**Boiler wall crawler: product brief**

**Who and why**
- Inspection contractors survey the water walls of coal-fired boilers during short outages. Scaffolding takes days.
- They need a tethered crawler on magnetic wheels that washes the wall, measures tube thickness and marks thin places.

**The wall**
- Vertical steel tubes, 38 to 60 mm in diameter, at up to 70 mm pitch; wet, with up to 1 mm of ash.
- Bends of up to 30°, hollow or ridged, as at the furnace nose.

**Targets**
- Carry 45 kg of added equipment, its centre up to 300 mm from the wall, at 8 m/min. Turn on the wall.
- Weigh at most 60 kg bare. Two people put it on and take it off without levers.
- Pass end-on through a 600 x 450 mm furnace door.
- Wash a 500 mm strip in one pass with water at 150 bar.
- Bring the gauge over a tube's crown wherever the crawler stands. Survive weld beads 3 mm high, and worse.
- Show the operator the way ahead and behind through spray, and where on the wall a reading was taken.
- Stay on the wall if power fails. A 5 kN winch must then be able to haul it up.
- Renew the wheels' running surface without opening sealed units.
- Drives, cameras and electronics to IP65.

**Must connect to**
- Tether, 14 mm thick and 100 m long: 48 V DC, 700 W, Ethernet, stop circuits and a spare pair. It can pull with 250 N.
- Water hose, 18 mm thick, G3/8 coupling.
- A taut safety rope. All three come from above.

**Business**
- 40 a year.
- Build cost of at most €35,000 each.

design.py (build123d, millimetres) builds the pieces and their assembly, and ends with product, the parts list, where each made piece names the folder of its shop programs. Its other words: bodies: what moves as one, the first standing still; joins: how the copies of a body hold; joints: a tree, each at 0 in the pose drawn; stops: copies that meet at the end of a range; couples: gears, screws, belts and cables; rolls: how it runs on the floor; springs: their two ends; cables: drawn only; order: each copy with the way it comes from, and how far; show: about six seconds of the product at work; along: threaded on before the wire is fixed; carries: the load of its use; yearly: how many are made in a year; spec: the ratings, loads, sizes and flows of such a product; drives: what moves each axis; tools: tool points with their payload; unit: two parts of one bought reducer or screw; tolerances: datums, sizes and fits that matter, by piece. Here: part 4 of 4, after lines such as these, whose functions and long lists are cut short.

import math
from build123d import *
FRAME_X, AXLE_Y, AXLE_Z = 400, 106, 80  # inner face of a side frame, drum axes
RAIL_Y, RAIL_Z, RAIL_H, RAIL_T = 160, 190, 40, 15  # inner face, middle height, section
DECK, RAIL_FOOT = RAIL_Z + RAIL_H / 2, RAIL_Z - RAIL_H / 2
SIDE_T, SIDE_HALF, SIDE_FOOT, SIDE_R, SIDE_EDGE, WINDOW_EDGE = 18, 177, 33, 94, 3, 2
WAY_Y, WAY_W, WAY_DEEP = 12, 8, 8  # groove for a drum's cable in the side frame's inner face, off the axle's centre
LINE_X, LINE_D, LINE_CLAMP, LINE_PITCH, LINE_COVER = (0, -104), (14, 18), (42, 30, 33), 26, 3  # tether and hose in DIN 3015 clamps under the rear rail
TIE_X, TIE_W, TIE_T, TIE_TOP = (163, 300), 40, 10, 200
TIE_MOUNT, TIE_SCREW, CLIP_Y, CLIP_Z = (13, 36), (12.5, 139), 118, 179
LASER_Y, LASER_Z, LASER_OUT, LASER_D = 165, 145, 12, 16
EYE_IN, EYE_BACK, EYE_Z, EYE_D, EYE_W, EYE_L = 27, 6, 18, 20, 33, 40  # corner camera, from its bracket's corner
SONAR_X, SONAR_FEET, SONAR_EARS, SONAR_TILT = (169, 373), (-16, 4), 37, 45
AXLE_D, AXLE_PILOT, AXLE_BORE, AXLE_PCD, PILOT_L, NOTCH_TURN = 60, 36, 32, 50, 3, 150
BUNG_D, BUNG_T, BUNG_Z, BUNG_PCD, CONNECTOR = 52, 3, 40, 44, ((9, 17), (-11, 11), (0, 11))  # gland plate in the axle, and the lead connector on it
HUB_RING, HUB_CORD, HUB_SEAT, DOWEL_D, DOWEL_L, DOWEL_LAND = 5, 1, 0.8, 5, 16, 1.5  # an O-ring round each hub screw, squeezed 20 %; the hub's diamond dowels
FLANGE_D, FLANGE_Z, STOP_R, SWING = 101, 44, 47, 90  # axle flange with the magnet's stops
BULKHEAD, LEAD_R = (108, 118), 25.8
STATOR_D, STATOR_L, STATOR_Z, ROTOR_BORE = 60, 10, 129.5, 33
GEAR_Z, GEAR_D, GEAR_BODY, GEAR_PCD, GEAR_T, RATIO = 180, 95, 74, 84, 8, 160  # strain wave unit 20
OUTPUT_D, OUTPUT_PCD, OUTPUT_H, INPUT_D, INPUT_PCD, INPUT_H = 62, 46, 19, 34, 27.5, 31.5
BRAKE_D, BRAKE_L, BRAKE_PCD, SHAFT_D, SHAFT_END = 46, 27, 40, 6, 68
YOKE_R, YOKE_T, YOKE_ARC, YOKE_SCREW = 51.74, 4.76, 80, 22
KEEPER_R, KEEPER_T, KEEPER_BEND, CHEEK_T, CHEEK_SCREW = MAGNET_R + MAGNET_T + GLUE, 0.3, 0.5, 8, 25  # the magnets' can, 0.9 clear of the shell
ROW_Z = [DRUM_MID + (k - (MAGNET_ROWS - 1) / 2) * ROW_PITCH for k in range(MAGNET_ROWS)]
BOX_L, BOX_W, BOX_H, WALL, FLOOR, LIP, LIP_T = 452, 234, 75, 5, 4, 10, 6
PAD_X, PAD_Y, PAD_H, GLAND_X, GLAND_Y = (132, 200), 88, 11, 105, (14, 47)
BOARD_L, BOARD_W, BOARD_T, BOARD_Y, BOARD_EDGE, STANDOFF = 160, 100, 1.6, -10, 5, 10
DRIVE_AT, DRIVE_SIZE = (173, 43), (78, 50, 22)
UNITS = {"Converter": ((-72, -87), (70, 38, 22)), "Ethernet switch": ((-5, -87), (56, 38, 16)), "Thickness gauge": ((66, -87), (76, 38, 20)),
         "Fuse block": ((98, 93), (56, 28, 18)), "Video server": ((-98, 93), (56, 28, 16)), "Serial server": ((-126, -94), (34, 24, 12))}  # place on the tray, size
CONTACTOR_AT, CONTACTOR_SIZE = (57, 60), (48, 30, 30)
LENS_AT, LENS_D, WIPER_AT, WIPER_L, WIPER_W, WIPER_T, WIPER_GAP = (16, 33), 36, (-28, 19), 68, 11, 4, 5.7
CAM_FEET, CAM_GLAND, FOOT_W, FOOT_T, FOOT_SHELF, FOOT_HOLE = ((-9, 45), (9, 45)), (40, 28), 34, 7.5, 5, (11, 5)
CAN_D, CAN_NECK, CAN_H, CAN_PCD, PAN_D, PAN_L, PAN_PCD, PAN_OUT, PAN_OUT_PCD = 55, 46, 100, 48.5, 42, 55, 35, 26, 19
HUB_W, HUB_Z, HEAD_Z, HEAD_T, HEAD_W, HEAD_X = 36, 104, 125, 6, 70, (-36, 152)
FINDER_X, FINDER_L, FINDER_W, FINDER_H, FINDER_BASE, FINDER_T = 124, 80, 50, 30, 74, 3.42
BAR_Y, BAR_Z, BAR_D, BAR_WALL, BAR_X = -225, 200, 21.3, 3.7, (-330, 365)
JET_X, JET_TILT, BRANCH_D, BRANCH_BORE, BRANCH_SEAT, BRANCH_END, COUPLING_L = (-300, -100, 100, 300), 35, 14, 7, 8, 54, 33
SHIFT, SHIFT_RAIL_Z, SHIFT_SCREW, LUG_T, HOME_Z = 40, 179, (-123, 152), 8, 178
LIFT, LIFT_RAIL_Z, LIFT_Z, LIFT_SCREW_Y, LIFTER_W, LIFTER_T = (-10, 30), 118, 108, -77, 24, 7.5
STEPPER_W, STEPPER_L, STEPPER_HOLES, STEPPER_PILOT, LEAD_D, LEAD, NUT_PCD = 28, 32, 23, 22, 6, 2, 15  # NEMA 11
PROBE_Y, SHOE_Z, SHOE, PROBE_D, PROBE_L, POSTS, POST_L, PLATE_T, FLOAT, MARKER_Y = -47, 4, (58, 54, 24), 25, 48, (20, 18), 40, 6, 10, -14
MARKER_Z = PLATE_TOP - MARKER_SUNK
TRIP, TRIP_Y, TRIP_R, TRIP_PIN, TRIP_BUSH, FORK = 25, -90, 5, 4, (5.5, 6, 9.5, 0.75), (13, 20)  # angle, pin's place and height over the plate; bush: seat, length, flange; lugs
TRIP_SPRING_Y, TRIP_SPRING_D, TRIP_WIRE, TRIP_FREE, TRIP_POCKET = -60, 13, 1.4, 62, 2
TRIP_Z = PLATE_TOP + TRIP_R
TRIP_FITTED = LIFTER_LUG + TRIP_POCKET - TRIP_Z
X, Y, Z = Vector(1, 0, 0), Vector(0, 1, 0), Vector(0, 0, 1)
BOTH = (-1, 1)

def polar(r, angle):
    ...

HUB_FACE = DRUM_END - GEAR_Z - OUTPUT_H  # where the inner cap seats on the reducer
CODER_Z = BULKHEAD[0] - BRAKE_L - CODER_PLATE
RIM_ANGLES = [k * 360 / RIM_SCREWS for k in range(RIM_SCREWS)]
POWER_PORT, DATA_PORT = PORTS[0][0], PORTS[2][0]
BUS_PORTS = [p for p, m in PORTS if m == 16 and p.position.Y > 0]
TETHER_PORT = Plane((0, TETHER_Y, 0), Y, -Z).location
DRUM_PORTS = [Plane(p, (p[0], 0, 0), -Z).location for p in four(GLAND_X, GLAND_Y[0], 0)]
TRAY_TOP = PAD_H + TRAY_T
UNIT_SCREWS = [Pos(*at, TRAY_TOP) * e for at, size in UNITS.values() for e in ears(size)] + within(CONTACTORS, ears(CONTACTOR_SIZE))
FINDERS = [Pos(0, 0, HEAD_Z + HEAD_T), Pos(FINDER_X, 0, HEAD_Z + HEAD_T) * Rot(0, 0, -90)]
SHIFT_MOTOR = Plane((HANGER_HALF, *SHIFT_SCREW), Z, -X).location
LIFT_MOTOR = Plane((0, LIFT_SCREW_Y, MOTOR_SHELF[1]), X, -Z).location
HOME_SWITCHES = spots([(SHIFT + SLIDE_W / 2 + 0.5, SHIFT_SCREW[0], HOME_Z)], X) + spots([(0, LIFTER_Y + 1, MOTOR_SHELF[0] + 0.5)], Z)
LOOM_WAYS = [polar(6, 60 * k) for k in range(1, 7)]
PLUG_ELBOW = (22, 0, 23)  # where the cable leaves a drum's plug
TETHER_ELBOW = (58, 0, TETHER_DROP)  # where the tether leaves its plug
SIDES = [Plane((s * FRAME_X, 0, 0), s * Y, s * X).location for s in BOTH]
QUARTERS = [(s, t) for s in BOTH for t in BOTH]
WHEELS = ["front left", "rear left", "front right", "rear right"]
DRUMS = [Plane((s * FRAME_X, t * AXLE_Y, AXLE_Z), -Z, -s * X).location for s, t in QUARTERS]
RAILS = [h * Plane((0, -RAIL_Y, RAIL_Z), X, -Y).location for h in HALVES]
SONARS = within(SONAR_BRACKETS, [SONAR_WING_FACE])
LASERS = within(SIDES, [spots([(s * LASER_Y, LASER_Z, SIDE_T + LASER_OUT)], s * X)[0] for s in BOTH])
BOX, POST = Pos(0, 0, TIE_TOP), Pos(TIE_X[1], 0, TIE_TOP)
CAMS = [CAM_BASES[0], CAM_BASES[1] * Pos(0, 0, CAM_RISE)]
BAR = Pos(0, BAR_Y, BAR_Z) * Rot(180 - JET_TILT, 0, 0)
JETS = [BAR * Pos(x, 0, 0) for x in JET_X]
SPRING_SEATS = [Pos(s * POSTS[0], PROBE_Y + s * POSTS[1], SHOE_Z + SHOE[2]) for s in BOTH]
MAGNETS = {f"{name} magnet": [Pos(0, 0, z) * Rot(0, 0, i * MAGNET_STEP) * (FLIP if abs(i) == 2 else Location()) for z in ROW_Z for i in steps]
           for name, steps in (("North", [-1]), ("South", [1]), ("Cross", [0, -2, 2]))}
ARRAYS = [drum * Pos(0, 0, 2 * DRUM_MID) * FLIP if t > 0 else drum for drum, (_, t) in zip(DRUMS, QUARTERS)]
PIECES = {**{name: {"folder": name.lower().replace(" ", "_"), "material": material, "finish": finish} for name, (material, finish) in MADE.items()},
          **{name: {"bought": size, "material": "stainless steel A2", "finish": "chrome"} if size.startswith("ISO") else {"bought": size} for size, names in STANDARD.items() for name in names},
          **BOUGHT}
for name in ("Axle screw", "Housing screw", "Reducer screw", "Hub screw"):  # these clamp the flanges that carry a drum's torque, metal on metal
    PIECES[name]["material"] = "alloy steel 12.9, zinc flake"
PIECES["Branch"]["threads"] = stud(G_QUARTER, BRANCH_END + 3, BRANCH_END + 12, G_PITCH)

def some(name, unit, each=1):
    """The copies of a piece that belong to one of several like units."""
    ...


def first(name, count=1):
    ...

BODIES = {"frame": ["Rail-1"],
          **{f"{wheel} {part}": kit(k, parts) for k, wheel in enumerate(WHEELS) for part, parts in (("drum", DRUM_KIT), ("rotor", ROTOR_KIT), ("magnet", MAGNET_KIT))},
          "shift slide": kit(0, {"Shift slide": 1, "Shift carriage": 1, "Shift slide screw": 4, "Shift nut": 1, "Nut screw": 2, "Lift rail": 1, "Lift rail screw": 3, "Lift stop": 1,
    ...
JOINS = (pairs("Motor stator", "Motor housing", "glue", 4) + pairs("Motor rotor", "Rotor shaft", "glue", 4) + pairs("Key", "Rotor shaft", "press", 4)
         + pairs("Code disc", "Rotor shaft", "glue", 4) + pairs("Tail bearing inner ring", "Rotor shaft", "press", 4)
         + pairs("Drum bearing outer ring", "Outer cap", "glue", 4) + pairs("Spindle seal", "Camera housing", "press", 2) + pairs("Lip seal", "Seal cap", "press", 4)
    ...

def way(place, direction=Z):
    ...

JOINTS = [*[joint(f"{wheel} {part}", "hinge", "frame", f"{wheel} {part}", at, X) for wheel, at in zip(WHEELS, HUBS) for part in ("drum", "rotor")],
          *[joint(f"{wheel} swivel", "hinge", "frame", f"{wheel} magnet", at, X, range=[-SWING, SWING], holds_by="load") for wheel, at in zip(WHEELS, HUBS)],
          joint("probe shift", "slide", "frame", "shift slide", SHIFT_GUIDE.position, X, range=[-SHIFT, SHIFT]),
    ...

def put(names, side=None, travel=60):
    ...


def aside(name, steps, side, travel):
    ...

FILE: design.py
def drum_steps(k):
    """One drum with its drive and magnets, built from the motor housing outward."""
    inner = way(DRUMS[k])
    outer = -inner

    def mine(name, each=1):
        return some(name, k, each)

    def out(angle):
        return way(DRUMS[k] * Rot(0, 0, angle), X)

    def cap(name, end):
        return [put(mine(name)), {"put": [mine("Cap seal", 2)[end]], "in_place": "opened"}]

    def row(name, z):
        places = MAGNETS[name]
        return [magnet for magnet, place in zip(mine(name, len(places)), places) if ((ARRAYS[k] * place).position - (DRUMS[k] * Pos(0, 0, z)).position).length < 1]

    def cheek(end):
        screws = zip(mine("Cheek screw", 4)[2 * end:], (-CHEEK_SCREW, CHEEK_SCREW))
        return [put([mine("Magnet cheek", 2)[end]], inner, 15), *[put([screw], -out(a), 15) for screw, a in screws]]

    def rim(end):
        return [put([screw], out(a), 15) for screw, a in zip(mine("Rim screw", 12)[6 * end:], RIM_ANGLES)]

    rotor = [put(mine("Reducer housing") + mine("Reducer output") + mine("Reducer input")), put(mine("Rotor shaft"), outer, 10), put(mine("Motor rotor"), outer, 80),
             put(mine("Rotor screw", 6), outer, 30), put(mine("Tail bearing inner ring") + mine("Tail bearing outer ring"), outer, 60), put(mine("Key"), out(0), 10)]
    carrier = [put(mine("Yoke")), put(mine("Swing arm", 2), -out(0), 40), put(mine("Swing bush", 2)[:1], outer, 30), put(mine("Swing bush", 2)[1:], inner, 40),
               put(mine("Stop pin"), outer, 30), *[put(mine("Yoke screw", 4)[i::2], out(s * YOKE_SCREW), 20) for i, s in enumerate(BOTH)],
               *cheek(0), put(mine("Magnet keeper"), inner, 165), *[put(some("Keeper screw", 2 * k + i, 3), out(s * (YOKE_ARC / 2 + 90)), 10) for i, s in enumerate(BOTH)],
               *[put(row(name, z), inner, 165) for z in ROW_Z for name in MAGNETS], *cheek(1)]
    plate = [put(mine("Gland plate")), put(mine("Axle gland"), outer, 15), put(mine("Lead connector"), inner, 10)]
    axle = [put(mine("Axle")), put(mine("Axle dowel"), outer, 15), put(mine("Gland plate seal"), inner, 25), *aside(f"gland plate {k}", plate, inner, 50),
            put(mine("Gland plate screw", 3), inner, 25)]
    hub = cap("Inner cap", 1) + [put(mine("Hub dowel", 2) + mine("Hub seal", 6), outer, 15)]
    return [put(mine("Motor housing")), put(mine("Motor stator"), inner, 70),
            *aside(f"rotor {k}", rotor, inner, 120), put(mine("Reducer screw", 12), inner, 25),
            put(mine("Brake") + mine("Brake disc"), outer, 70), put(mine("Encoder plate"), outer, 40), put(mine("Brake screw", 3), outer, 70),
            put(mine("Encoder") + mine("Code disc"), outer, 40), put(mine("Encoder screw", 2), outer, 40),
            *aside(f"magnet carrier {k}", carrier, outer, 150),
            *aside(f"axle {k}", axle, outer, 20), put(mine("Housing screw", 6), outer, 25),
            *aside(f"inner cap {k}", hub, inner, 20), put(mine("Hub cover"), inner, 20), put(mine("Hub screw", 6), inner, 30),
            *aside(f"shell {k}", [put(mine("Shell")), put(mine("Tread"), inner, 195)], outer, 230), *rim(1),
            *aside(f"outer cap {k}", cap("Outer cap", 0) + [put(mine("Drum bearing inner ring") + mine("Drum bearing outer ring"), inner, 20)], outer, 50), *rim(0),
            put(mine("Seal track"), outer, 35), *aside(f"seal cap {k}", [put(mine("Seal cap")), put(mine("Lip seal"), inner, 15), put(mine("Face seal"), inner, 10)], outer, 35),
            put(mine("Seal screw", 8), outer, 25), put(mine("Seal guard"), outer, 25), put(mine("Seal guard screw"), out(0), 10)]


def side_steps(k):
    """A side frame with its handle, line lasers and two drums."""
    out = way(SIDES[k])
    steps = [put(some("Side frame", k)), put(some("Handle block", k, 2), Z, 50), put(some("Block bolt", k, 4), out, 50), put(some("Block nut", k, 4), -out, 20),
             put(some("Handle nut", k, 2), out, 30), put(some("Handle", k), Z, 20), put(some("Handle screw", k, 2), Z, 70)]
    for i in (2 * k, 2 * k + 1):
        steps += aside(f"drum {i}", drum_steps(i), -out, 20)
    steps += [put(some("Axle screw", k, 12), out, 35), put(some("Laser saddle", k, 2), out, 20), put(some("Saddle screw", k, 4), out, 20)]
    return steps + [put(some("Line laser", i), way(LASERS[i]), 100) for i in (2 * k, 2 * k + 1)] + [put(some("Laser screw", k, 2), out, 10)]


def camera_steps(k):
    back = way(CAMS[k], Y)
    inside = [put(some("Camera back", k)), put(some("Camera module", k), -back, 20), put(some("Wiper servo", k) + some("Wiper spindle", k), -back, 20),
              put(some("Back washer", k, 4), back, 10), put(some("Back screw", k, 9)[5:], back, 15)]
    return [put(some("Camera housing", k)), put(some("Camera window", k), -back, 10), put(some("Camera gland", k), way(CAMS[k], X), 15),
            put(some("Spindle seal", k), -back, 10), put(some("Camera gasket", k), back, 10),
            *aside(f"camera inside {k}", inside, back, 75), put(some("Back screw", k, 9)[:5], back, 15),
            *aside(f"wiper {k}", [put(some("Wiper arm", k)), put(some("Wiper blade", k), -Z, 10)], -back, 10), put(some("Wiper screw", k), -back, 10)]


def rail_steps(k):
    """A rail with its brackets, corner cameras, sonars and wiper camera."""
    out, slant = way(RAILS[k]), way(SONARS[4 * k])
    steps = [put(some("Rail", k))]
    for i in (2 * k, 2 * k + 1):
        steps += aside(f"corner {i}", [put(some("Corner bracket", i)), put(some("Corner block", i), Z, 10), put(some("Corner block screw", i, 2), -Z, 50),
                                       put(some("Collar ring", i), out, 15), put(some("Corner camera", i), out, 55), put(some("Bezel", i), out, 15), put(some("Bezel screw", i, 4), out, 15)], -out, 20)
    steps += [put(some("Tie bracket", k, 4), -out, 20), put(some("Rail screw", k, 24), out, 30), put(some("Camera foot", k), -out, 20), put(some("Foot screw", k, 2), out, 30),
              put(some("Sonar bracket", k, 4), -Z, 30), put(some("Sonar bracket screw", k, 8), -Z, 15), put(some("Sonar", k, 4), slant, 20), put(some("Sonar screw", k, 8), slant, 15)]
    if k:
        steps += [put(["Camera riser-1"], Z, 20),
                  put(["Tether clamp-1", "Hose clamp-1"], -Z, 10), put(first("Tether screw", 4), -Z, 55)]
    else:
        steps += [put(first("Clamp block", 2), -out, 20), put(first("Clamp screw", 8), out, 25), put(first("Bar holder", 2), out, 20), put(first("Holder screw", 8), -out, 30)]
    return steps + aside(f"camera {k}", camera_steps(k), Z, 20) + [put(first(("Front", "Rear")[k] + " camera screw", 2), -Z, 40)]


def box_steps():
    sides = [(first("Small blank", 3)[1:] + ["Bus socket-1", "Middle blank-1"], X), (first("Small blank", 5)[3:] + ["Bus socket-2", "Middle blank-2"], -X)]
    return [put(["Box-1"]), *[put(names, side, 8) for names, side in sides],
            put(first("Drum socket", 4) + first("Left loom gland", 2) + first("Right loom gland", 2) + ["Tether socket-1"], -Z, 15),
            *aside("tray", [put(["Tray-1"]), put([f"{name}-1" for name in UNITS] + first("Contactor", 2) + first("Standoff", 6), Z, 20), put(first("Unit screw", len(UNIT_SCREWS)), Z, 40),
                            put(["Control board-1"], Z, 30), put(first("Board screw", 6), Z, 20)], Z, 70),
            put(first("Servo drive", 4), Z, 70), put(first("Pad screw", 12), Z, 70),
            put(["Power socket-1", "Data socket-1", "Large blank-1", "Small blank-1"], Y, 8), put(["Power cap-1", "Data cap-1"], -Y, 10), put(["Bus cap-1"], -X, 10), put(["Bus cap-2"], X, 10),
            put(["Gasket-1"], Z, 10), put(["Lid-1"], Z, 10), put(first("Lid screw", 16), Z, 15)]


def post_steps():
    steps = [put(["Post can-1"]), put(["Can bush-1"], -X, 10), put(["Pan actuator-1", "Pan output-1"], -Z, 110), put(some("Can screw", 1, 4), Z, 15), put(["Post foot-1"], -Z, 10), put(first("Can screw", 4), -Z, 15),
             put(["Post guard-1"], Z, 120), put(first("Guard screw", 2), -Z, 15), put(["Pan hub-1"], Z, 30), put(["Head plate-1"], Z, 10), put(first("Head screw", 4), Z, 40)]
    for k, finder in enumerate(FINDERS):
        steps += aside(f"finder {k}", [put(some("Finder base", k)), put(some("Range finder", k) + some("Finder bush", k), Z, 10), put(some("Finder cover", k), Z, 35),
                                       put(some("Base screw", k, 6), -Z, 15), put(some("Finder window", k), way(finder, Y), 10)], Z, 20)
    return steps + [put(first("Finder screw", 8), Z, 40)]


def probe_steps():
    shoe = [put(["Probe shoe-1"]), put(["Probe-1"], Z, 30), put(["Probe screw-1"], Y, 20), put(first("Probe spring", 2), Z, 30), put(["Probe plate-1"], Z, 20),
            put(first("Guide sleeve", 4), Z, 10), put(first("Probe post", 4), Z, 85), put(["Marker-1", "Probe bush-1"], Z, 35), put(["Trip spring-1"], Z, 10)]
    return [put(["Hanger-1"]), put(["Shift rail-1", "Shift carriage-1"], Y, 20), put(first("Shift rail screw", 4) + first("Shift stop", 2), Y, 25),
            *aside("shift slide", [put(["Shift slide-1"]), put(["Shift nut-1"], X, 15), put(first("Nut screw", 2), X, 15)], Y, 20), put(first("Shift slide screw", 4), Y, 35),
            *aside("shift drive", [put(["Motor lug-1"]), put(["Shift motor-1", "Shift lead screw-1"], X, 120), put(first("Shift motor screw", 4), -X, 20),
                                   put(["Home switch-1"], X, 30), put(["Switch nut-1"], -X, 20)], X, 120), put(first("Lug screw", 2), -Y, 20),
            put(["Lift rail-1", "Lift carriage-1"], Y, 70), put(first("Lift rail screw", 3) + ["Lift stop-1"], Y, 25), put(["Home switch-2"], Z, 45), put(["Switch nut-2"], Z, 40),
            *aside("lift slide", [put(["Lift slide-1"]), put(["Trip bush-1"], -X, 10), put(["Trip bush-2"], X, 10)], Y, 50),
            put(first("Lift slide screw", 4), Y, 40), put(["Lift motor-1", "Lift lead screw-1"], Z, 70), put(first("Lift motor screw", 4), -Z, 15),
            put(["Lift nut-1"], -Z, 30), put(some("Nut screw", 1, 2), -Z, 15), *aside("probe shoe", shoe, -Z, 90), put(["Trip pin-1"], X, 45)]


JET = way(BAR)
ORDER = [*rail_steps(0), *aside("probe unit", probe_steps(), Y, 30), put(first("Knob", 2), -Y, 35),
         put(first("Tie", 4), Y, 40), put([f"Tie screw-{k}" for k in range(1, 17, 2)], Z, 25),
         *aside("rear rail", rail_steps(1), Y, 40), put([f"Tie screw-{k}" for k in range(2, 17, 2)], Z, 25), put(first("Cable clip", 8), -Z, 10),
         *aside("box", box_steps(), Z, 120), *aside("post", post_steps(), Z, 30), put(first("Mount screw", 12), -Z, 20),
         *[step for k in range(2) for step in aside(f"side {k}", side_steps(k), way(SIDES[k]), 260) + [put(some("Side screw", k, 8), way(SIDES[k]), 30)]],
         put(first("Drum plug", 4) + ["Tether plug-1"], -Z, 15),
         *aside("spray bar", [put(["Spray bar-1"]), put(first("Branch", 4), JET, 10), put(first("Coupling", 4), JET, 20), put(first("Nozzle", 4), JET, 15),
                              put(["Bar plug-1"], -X, 20), put(["Inlet adapter-1"], X, 15), put(["Hose nipple-1"], X, 15)], -Z, 14),
         put(first("Bar jaw", 2), -Z, 30), put(first("Jaw screw", 2), -Z, 35), put(first("Aim screw", 2), Z, 10)]


# ---- Cables
CORNER_NAMES = dict(zip(QUARTERS, WHEELS))
PLUGS = {  # middle of each socket on the control board
    **{f"{wheel} {use}": (s * 74, t * y) for (s, t), wheel in CORNER_NAMES.items() for use, y in (("laser", 35), ("sonars", 25), ("camera", 14))},
    **{f"{wheel} drive": (s * 62, t * 44) for (s, t), wheel in CORNER_NAMES.items()},
    "lift motor": (-74, 0), "lift home": (-67, 10), "marker": (-67, 22), "shift motor": (74, 0), "shift home": (67, 10), "pan": (67, 23), "head": (67, -24),
    "supply": (-49, -44), "left bus": (-35, -44), "front camera": (-15, -44), "camera links": (15, -44), "gauge": (31, -44), "right bus": (44, -44),
    "serial server": (-22, -36), "video server": (15, -36), "switch": (31, -36),
    "contactor 1": (-42, 44), "stop loop": (-15, 44), "rear camera": (15, 44), "contactor 2": (42, 44)}
THIN, HIGH_WAY, LOW_WAY = 3, TIE_TOP + 56, TIE_TOP - 35  # usual diameter; heights at which cables cross inside the box and under it


def bent(d, corners, body="frame"):
    """Points along straight runs between corners, which are rounded to three diameters."""
    points = [Vector(c) for c in corners]
    runs = [(b - a).normalized() for a, b in zip(points, points[1:])]
    through = [[body, points[0], runs[0]]]
    for p, before, after in zip(points[1:], runs, runs[1:]):
        angle = math.radians(before.get_angle(after))
        radius = max(3.1 * d, 3 / angle)
        leg, crown = radius * math.tan(angle / 2), radius / math.cos(angle / 2) - radius
        through += [[body, p - before * leg, before], [body, p + (after - before).normalized() * crown, (before + after).normalized()], [body, p + after * leg, after]]
    return through + [[body, points[-1], runs[-1]]]


def cable(d, corners, body="frame", then=()):
    return {"d": d, "finish": "black rubber", "through": bent(d, corners, body) + list(then)}


def local(place, *points):
    return [(place * Pos(p)).position for p in points]


def level(point, z):
    return Vector(Vector(point).X, Vector(point).Y, z)


def hop(d, start, end, z=HIGH_WAY):
    return cable(d, [start, level(start, z), level(end, z), end])


def plug(name, along=0):
    x, y = PLUGS[name]
    return Vector(x + along, y + BOARD_Y, TIE_TOP + TRAY_TOP + STANDOFF + BOARD_T)


def terminal(name, x=0, y=0):
    (u, v), size = UNITS[name]
    return Vector(u + x, v + y, TIE_TOP + TRAY_TOP + size[2])


def contact(s, x, y):
    return Vector(s * CONTACTOR_AT[0] + x, CONTACTOR_AT[1] + y, TIE_TOP + TRAY_TOP + CONTACTOR_SIZE[2])


def drive_port(s, t, x, y):
    return Vector(s * (DRIVE_AT[0] + x), t * (DRIVE_AT[1] + y), TIE_TOP + PAD_H + DRIVE_SIZE[2])


def loom(start, s, t, hole, down=LOW_WAY):
    """From a terminal in the box out through one hole of a loom gland."""
    u, v = LOOM_WAYS[hole]
    gland, z = Vector(s * (GLAND_X + u), t * (GLAND_Y[1] + v)), HIGH_WAY - 6 + 2 * hole
    return [start, level(start, z), level(gland, z), level(gland, down)]


def rings(s, t, dy, dz):
    """Through the two rings under the ties."""
    return [(s * x, t * (CLIP_Y + dy), CLIP_Z + dz) for x in (TIE_X[0] - 25, TIE_X[1] + 25)]


def corner_cables(k):
    """A drum's drive, and the camera, line laser and sonars at its corner."""
    (s, t), wheel, drum = QUARTERS[k], WHEELS[k], DRUMS[k]
    port, (pins, elbow) = drive_port(s, t, 0, -22), local(BOX * DRUM_PORTS[k], (0, 0, -9), PLUG_ELBOW)
    knee = min(local(drum, *[(*polar(WAY_Y / math.sin(math.radians(NOTCH_TURN)), i * NOTCH_TURN), -WAY_DEEP / 2) for i in BOTH]), key=lambda p: abs(p.Y))
    gland, floor, coder = BUNG_Z - BUNG_T + 8, BUNG_Z + BUNG_T, CODER_Z - 12
    (face, back), _, (_, height) = CONNECTOR
    leads, top = (face + back) / 2, floor + height
    eye = Vector(s * (FRAME_X - EYE_IN), t * (RAIL_Y - EYE_BACK - EYE_L - 4), DECK + EYE_Z)
    behind, stub = eye - t * 11 * Y, Vector(s * (FRAME_X + SIDE_T + LASER_OUT), t * (LASER_Y - 72), LASER_Z)
    _, y, z = local(SONARS[0], (0, 0, 14))[0]
    near, far = [(s * (SONAR_X[0] + x), -t * y, z) for x in (-31, 31)], (s * (SONAR_X[1] - 31), -t * y, z)
    inward, link = s * 11 * X, t * (RAIL_Y - 8)
    feed, out, home = Vector(near[0]) - inward, Vector(near[1]) + inward, Vector(far) - inward
    return [cable(6, [port, level(port, HIGH_WAY), level(pins, HIGH_WAY), pins]),
            cable(6, [elbow, elbow + s * 26 * X, (s * 112, t * CLIP_Y, CLIP_Z - 5), rings(s, t, 0, -5)[1], (s * 360, knee.Y, CLIP_Z - 7), level(knee, CLIP_Z - 7), knee,
                      *local(drum, (0, 0, -WAY_DEEP / 2), (0, 0, gland))]),
            cable(1.5, local(drum, (0, 0, gland), (0, 0, gland + 5), (face, 0, gland + 5))),
            cable(3, local(drum, (leads, 0, top), (leads, 0, top + 5), (LEAD_R + 0.7, 0, coder), (LEAD_R + 0.7, 0, STATOR_Z - 4.5))),
            cable(1.5, local(drum, (leads, 6, top), (leads, 6, top + 6), (-28.5, 1, top + 6), (-28.5, 1, CODER_Z + 16), (-BRAKE_D / 2, 1, CODER_Z + 16))),
            cable(1.5, local(drum, (leads, -6, top), (leads, -6, top + 3), (7, -7, coder - 3), (7, -7, coder))),
            hop(4, contact(1, 8 + 4 * s, 8 * t), drive_port(s, t, -15, 5), HIGH_WAY + 10), hop(THIN, plug(f"{wheel} drive"), drive_port(s, t, 5, 22), HIGH_WAY - 4),
            cable(THIN, [*loom(plug(f"{wheel} camera"), s, t, 0), *rings(s, t, -5, 0), level(behind, CLIP_Z), behind, eye]),
            cable(THIN, [*loom(plug(f"{wheel} laser"), s, t, 1), *rings(s, t, 0, 2), (s * 365, t * 85, 172), (s * 391, t * 67, 157), stub - t * 26 * Y, stub]),
            cable(THIN, [*loom(plug(f"{wheel} sonars"), s, t, 2), (feed.X, t * 100, z), feed, near[0]]),
            cable(THIN, [near[1], out, (out.X, link, z), (home.X, link, z), home, far])]


def box_cables():
    power, data, stop, elbow = local(BOX * TETHER_PORT, (0, 6, -9), (-5, -1, -9), (2, -6, -9), TETHER_ELBOW)
    main, drums, converter, spur, outlet = [terminal("Fuse block", x, y) for x, y in ((-14, -8), (-7, -8), (0, -8), (7, 6), (14, -8))]
    ports = [terminal("Ethernet switch", x, y) for y in (-10, 10) for x in (-15, -5, 5, 15)]
    cables = [cable(LINE_D[0], [elbow, (elbow.X, RAIL_Y + (RAIL_T + LINE_CLAMP[1]) / 2, elbow.Z)]),
              hop(5, power, main), hop(4, data, ports[7]), hop(THIN, stop, plug("stop loop")),
              hop(5, drums, contact(-1, 8, -4), HIGH_WAY + 6), hop(5, contact(-1, -8, -6), contact(1, -8, -6), HIGH_WAY + 14), hop(THIN, contact(1, 12, 0), spur),
              hop(4, converter, terminal("Converter", -15, 0), HIGH_WAY - 8), hop(4, terminal("Converter", 10, -8), plug("supply")),
              hop(THIN, plug("switch"), terminal("Ethernet switch")), *[hop(THIN, plug("camera links", s * THIN), port) for s, port in zip(BOTH, ports[1:3])],
              hop(THIN, plug("gauge"), terminal("Thickness gauge", -20, 10)), hop(4, terminal("Thickness gauge", -20, -10), ports[3]),
              hop(THIN, plug("video server"), terminal("Video server", -10, -6)), hop(4, terminal("Video server", 5, -6), ports[5]),
              hop(THIN, plug("serial server"), terminal("Serial server", 0, 6)), hop(4, terminal("Serial server", 0, -4), ports[0]),
              *[hop(THIN, plug(f"contactor {k + 1}"), contact(s, 0, 2)) for k, s in enumerate(BOTH)]]
    for place, end in zip((POWER_PORT, DATA_PORT, *BUS_PORTS), (outlet, ports[6], plug("left bus"), plug("right bus"))):
        pin, behind = local(BOX * place, (0, 0, -WALL - 10), (0, 0, -WALL - 20))
        cables.append(cable(THIN, [pin, behind, level(behind, HIGH_WAY + 12), level(end, HIGH_WAY + 12), end]))
    return cables


def top_cables():
    """The wiper cameras and the post."""
    cables = []
    for s, end, cam in zip((1, -1), ("front", "rear"), CAMS):
        module, bend, lead, servo = local(cam, (LENS_AT[0] + 6, *CAM_GLAND), (90, *CAM_GLAND), (LENS_AT[0] - 6, 40, 30), (WIPER_AT[0] + 6.5, 40, 30))
        cables += [cable(3.5, [*loom(plug(f"{end} camera"), s, -s, 3), level(bend, CLIP_Z - 5), bend, module]), cable(THIN, [lead, servo])]
    pan = [*local(POST, (-42, 3, -20), (-42, 3, 20), (12, 3, 20), (12, 3, CAN_H - 6 - PAN_L))]
    head = [*local(POST, (-42, -3, -20), (-42, -3, 20), (-1.5, -2, 20), (-1.5, -2, CAN_H - 6 - PAN_L))]
    inner, outer = [POST * f * Pos(0, 0, FINDER_T) for f in FINDERS]
    groove = -FINDER_T - HEAD_T + 1.5
    return cables + [cable(THIN, loom(plug("pan"), 1, 1, 5) + pan),
                     cable(THIN, loom(plug("head"), 1, 1, 4) + head, then=bent(THIN, local(inner, (-1.5, 0, -8), (-1.5, 0, 12), (-1.5, 12, 12)), "head")),
                     cable(2, local(inner, (1.5, 12, 8), (1.5, 0, 8), (1.5, 0, groove)) + local(outer, (0, 0, groove), (0, 0, 8), (0, 12, 8)), "head")]


def probe_cables():
    """Those to the slides hang in a loop under the box."""
    motor, home = local(SHIFT_MOTOR, (0, 0, -20))[0] + Y * STEPPER_W / 2, local(HOME_SWITCHES[0], (0, 0, 25))[0]
    lifter, switch = local(LIFT_MOTOR, (0, 0, -20))[0] - X * STEPPER_W / 2, local(HOME_SWITCHES[1], (0, 0, 25))[0]
    marker, probe, low = Vector(0, MARKER_Y + 13, MARKER_Z + 60), Vector(0, PROBE_Y, SHOE_Z + PROBE_L), LOW_WAY + 10
    return [cable(THIN, loom(plug("shift motor"), 1, -1, 4, motor.Z) + [motor + 20 * Y, motor]),
            cable(THIN, loom(plug("shift home"), 1, -1, 5) + [home + 19 * X, home]),
            cable(THIN, loom(plug("lift motor"), -1, -1, 3, low), then=[["frame", lifter + Vector(-68, -12, -56), X], *bent(THIN, [lifter + Vector(-12, 0, -24), lifter - 12 * X, lifter], "shift slide")]),
            cable(THIN, loom(plug("lift home"), -1, -1, 4, low), then=bent(THIN, [switch + Vector(-22, 0, -25), switch + Vector(-22, 0, 10), switch + 10 * Z, switch], "shift slide")),
            cable(THIN, loom(plug("marker"), -1, 1, 4, marker.Z + 10), then=[["frame", marker + Vector(-65, 35, -30), X], *bent(THIN, [marker + 15 * Y, marker], "probe plate")]),
            cable(THIN, loom(terminal("Thickness gauge", 15, 10), 1, 1, 3, low), then=[["frame", probe + Vector(85, 0, 45), -X], *bent(THIN, [probe + Vector(30, 0, 50), probe + 50 * Z, probe], "probe")])]


CABLES = [c for k in range(4) for c in corner_cables(k)] + box_cables() + top_cables() + probe_cables()

product = {
    "name": "Magnetic-drum boiler wall crawler",
    "yearly": 40,
    "pieces": PIECES,
    "bodies": BODIES,
    "joins": JOINS,
    "joints": JOINTS,
    "stops": [*[{"joint": f"{wheel} swivel", "at": s * SWING, "between": [f"Stop pin-{k + 1}", f"Axle-{k + 1}"]} for k, wheel in enumerate(WHEELS) for s in BOTH],
              *[{"joint": "probe shift", "at": s * SHIFT, "between": ["Shift carriage-1", f"Shift stop-{k + 1}"]} for k, s in enumerate(BOTH)],
              {"joint": "probe lift", "at": LIFT[0], "between": ["Lift carriage-1", "Lift stop-1"]},
              {"joint": "probe lift", "at": LIFT[1], "between": ["Lift slide-1", "Shift slide-1"]},
              *[{"joint": "probe trip", "at": at, "between": ["Probe plate-1", "Lift slide-1"]} for at in (0, TRIP)],
              {"joint": "probe float", "at": 0, "between": ["Probe post-1", "Guide sleeve-1"]},
              {"joint": "probe float", "at": FLOAT, "between": ["Probe-1", "Probe plate-1"]}],
    "couples": [*[{"follows": f"{wheel} rotor", "drive": f"{wheel} drum", "ratio": -RATIO, "between": [f"Reducer input-{k + 1}", f"Reducer output-{k + 1}"], "unit": True}
                  for k, wheel in enumerate(WHEELS)],
                *[{"follows": f"{axis} screw", "drive": f"probe {axis}", "ratio": -360 / LEAD, "between": [f"{axis.title()} lead screw-1", f"{axis.title()} nut-1"], "unit": True}
                  for axis in ("shift", "lift")]],
    "springs": [*[{"copy": f"Probe spring-{k + 1}", "from": ["probe", seat.position], "to": ["probe plate", seat.position + Z * (POST_L - PLATE_T)]} for k, seat in enumerate(SPRING_SEATS)],
                {"copy": "Trip spring-1", "from": ["probe plate", [0, TRIP_SPRING_Y, TRIP_Z]], "to": ["lift slide", [0, TRIP_SPRING_Y, TRIP_Z + TRIP_FITTED]]}],
    # A drum: 0.5 N m x 160 x 60 % is 48 N m, held to the reducer's 40; 3000 rpm give 112 degrees a second, 9.4 m/min.
    # Climbing with the payload asks 27 N m of it. Turning, which lasts seconds, asks 52, 68 and 84 of its 92 at a friction of 0.4, 0.7 and 1; its brake holds 80.
    # Its magnets pull 1.15 kN on clean 38 mm tubes, 1 kN on 60 mm tubes or through 1 mm of ash, 1.7 kN on plate,
    # and 25 N through the 40 mm wooden ramp on which the robot leaves the wall.
    # It works rear uppermost, washing and gauging as it drives forward and down; the probe is lifted to reverse or turn.
    # A taut rope runs from above to a ring on the sling between both side frames' rear tongues. Tether and hose come down beside it into their clamps; the hose goes on through the right side frame's window.
    # A dead robot is hauled up with 1.5 kN if the brakes are released from the ground, and with 4.2 kN if they are not.
    "drives": [*[{"joint": f"{wheel} drum", "by": [f"Motor stator-{k + 1}", f"Motor rotor-{k + 1}"], "rated": 40, "peak": 92, "speed": 112, "brake": True} for k, wheel in enumerate(WHEELS)],
               {"joint": "probe shift", "by": ["Shift motor-1", "Shift lead screw-1"], "rated": 50, "peak": 60, "speed": 20},
               {"joint": "probe lift", "by": ["Lift motor-1", "Lift lead screw-1"], "rated": 50, "peak": 60, "speed": 10},
               {"joint": "head pan", "by": ["Pan actuator-1", "Pan output-1"], "rated": 1.8, "peak": 3.3, "speed": 30},
               *[{"joint": name, "by": [f"Wiper servo-{k + 1}", f"Wiper spindle-{k + 1}"], "rated": 0.15, "peak": 0.3, "speed": 180} for k, name in enumerate(("front wiper", "rear wiper"))]],
    "tools": [{"on": "Rail-1", "at": [0, -RAIL_Y, DECK], "payload_kg": 45}, {"on": "Probe-1", "at": [0, PROBE_Y, SHOE_Z], "payload_kg": 0}],
    "rolls": {"along": [0, -1, 0], "wheels": [[f"{wheel} drum", f"Tread-{k + 1}"] for k, wheel in enumerate(WHEELS)]},
    "carries": [{"on": ["Rail-1", "Rail-2"], "newtons": 440}],
    # Rails: 48 V from the ground station, isolated, through the tether plug under the box to the fuse block; 9 A when climbing. All hangs behind its 25 A fuse.
    #   48 V, switched: contactor 1, contactor 2, four servo drives, together held to 20 A, and the power socket behind its own 4 A fuse.
    #   24 V, 6 A: 5 A fuse, converter, control board; the robot takes 4 A, the two bus sockets 0.5 A each. Each 24 V lead that leaves the box has a fast fuse of 1.5 A or less.
    #   24 V, live: through both contactors' auxiliary contacts to brakes, stepper drivers, pan actuator, marker, and the wipers' own 5 V, 2 A regulator.
    #   5 V, 2 A for sonars and corner cameras; 3.3 V, 0.5 A for the logic, from a regulator that a diode and a capacitor hold up while a fuse clears.
    # Each drum's cable (3 x 1 mm2 for the phases, 2 x 0.25 for the brake, 11 x 0.08 for Hall sensors and encoder) runs from its servo drive by a plug under the box
    # to the connector on the gland plate. The board's four brake outputs and its CAN bus reach the drives by the control cable.
    # The ground station's stop button opens two loops in the tether, one on the plus side of contactor 1's coil and one on the minus side of contactor 2's, and stops the water pump.
    # Either contactor alone cuts all nine drives and closes the brakes; the controller reads both loops and both mirror contacts.
    # A further pair in the tether, 1 A from a key switch on the ground, releases the brakes through diodes, with the robot's own supply and logic dead.
    # Shift and lift motors run from the board's two stepper drivers; the home switches go to its inputs, the marker and line lasers to its switched outputs.
    # Sonars, range finders and pan actuator hang on RS-485. A wiper camera's cable brings 24 V and Ethernet for the module, and 5 V and the board's pulses for the servo.
    # Seven ports of the switch: tether, two wiper cameras, video server (corner cameras), serial server (the controller's link), gauge, data socket.
    "cables": CABLES,
    "order": ORDER,
    # The diamond dowels leave their distance free; the line through them has to pass the pilot's centre.
    "tolerances": {"Inner cap": {"general": "ISO 2768-mK", "datums": [[OUTPUT_PCD / 4, 0, HUB_FACE], [OUTPUT_D / 2, 0, HUB_FACE + 1]],
                                 "features": [{"at": [0, s * OUTPUT_PCD / 2, HUB_FACE - DOWEL_L / 4], "position": 0.04} for s in BOTH]}},
    "show": [{"move": {"probe lift": 25, "head pan": 90, "front wiper": 50, "rear wiper": 50}, "seconds": 1},
             {"move": {"roll": 200, "head pan": -90, "front wiper": 0, "rear wiper": 0, "probe shift": -SHIFT}, "seconds": 2},
             {"move": {"probe lift": -SHOE_Z, "head pan": 0}, "seconds": 1},
             {"move": {"probe lift": 10, "probe shift": SHIFT, **{f"{wheel} swivel": 50 for wheel in WHEELS}}, "seconds": 1.2},
             {"move": {"roll": 350, "probe lift": 0, "probe shift": 0, **{f"{wheel} swivel": 0 for wheel in WHEELS}}, "seconds": 1.5}],
    "spec": {"grams": 45000,
             "volts": 48, "watts": 700, "ip": 65,
             "loads": [{"in": "Spray bar-1", "bar": 150}, {"in": "Box-1", "bar": 0.1},  # the shut box holds only air that warms and cools
                       {"on": "Side frame-1", "newtons": 2100, "way": [0, 1, 0]}, {"on": "Tether clamp-1", "newtons": 250, "way": [0, 1, 0]}],  # half the hardest haul; 100 m of tether
             "flows": [{"of": "water", "bar": 150, "in": [BAR_X[1] + 55, BAR_Y, BAR_Z], "out": (jet * Pos(0, 0, BRANCH_END + COUPLING_L + 12)).position, "bore": 5} for jet in JETS]},
}
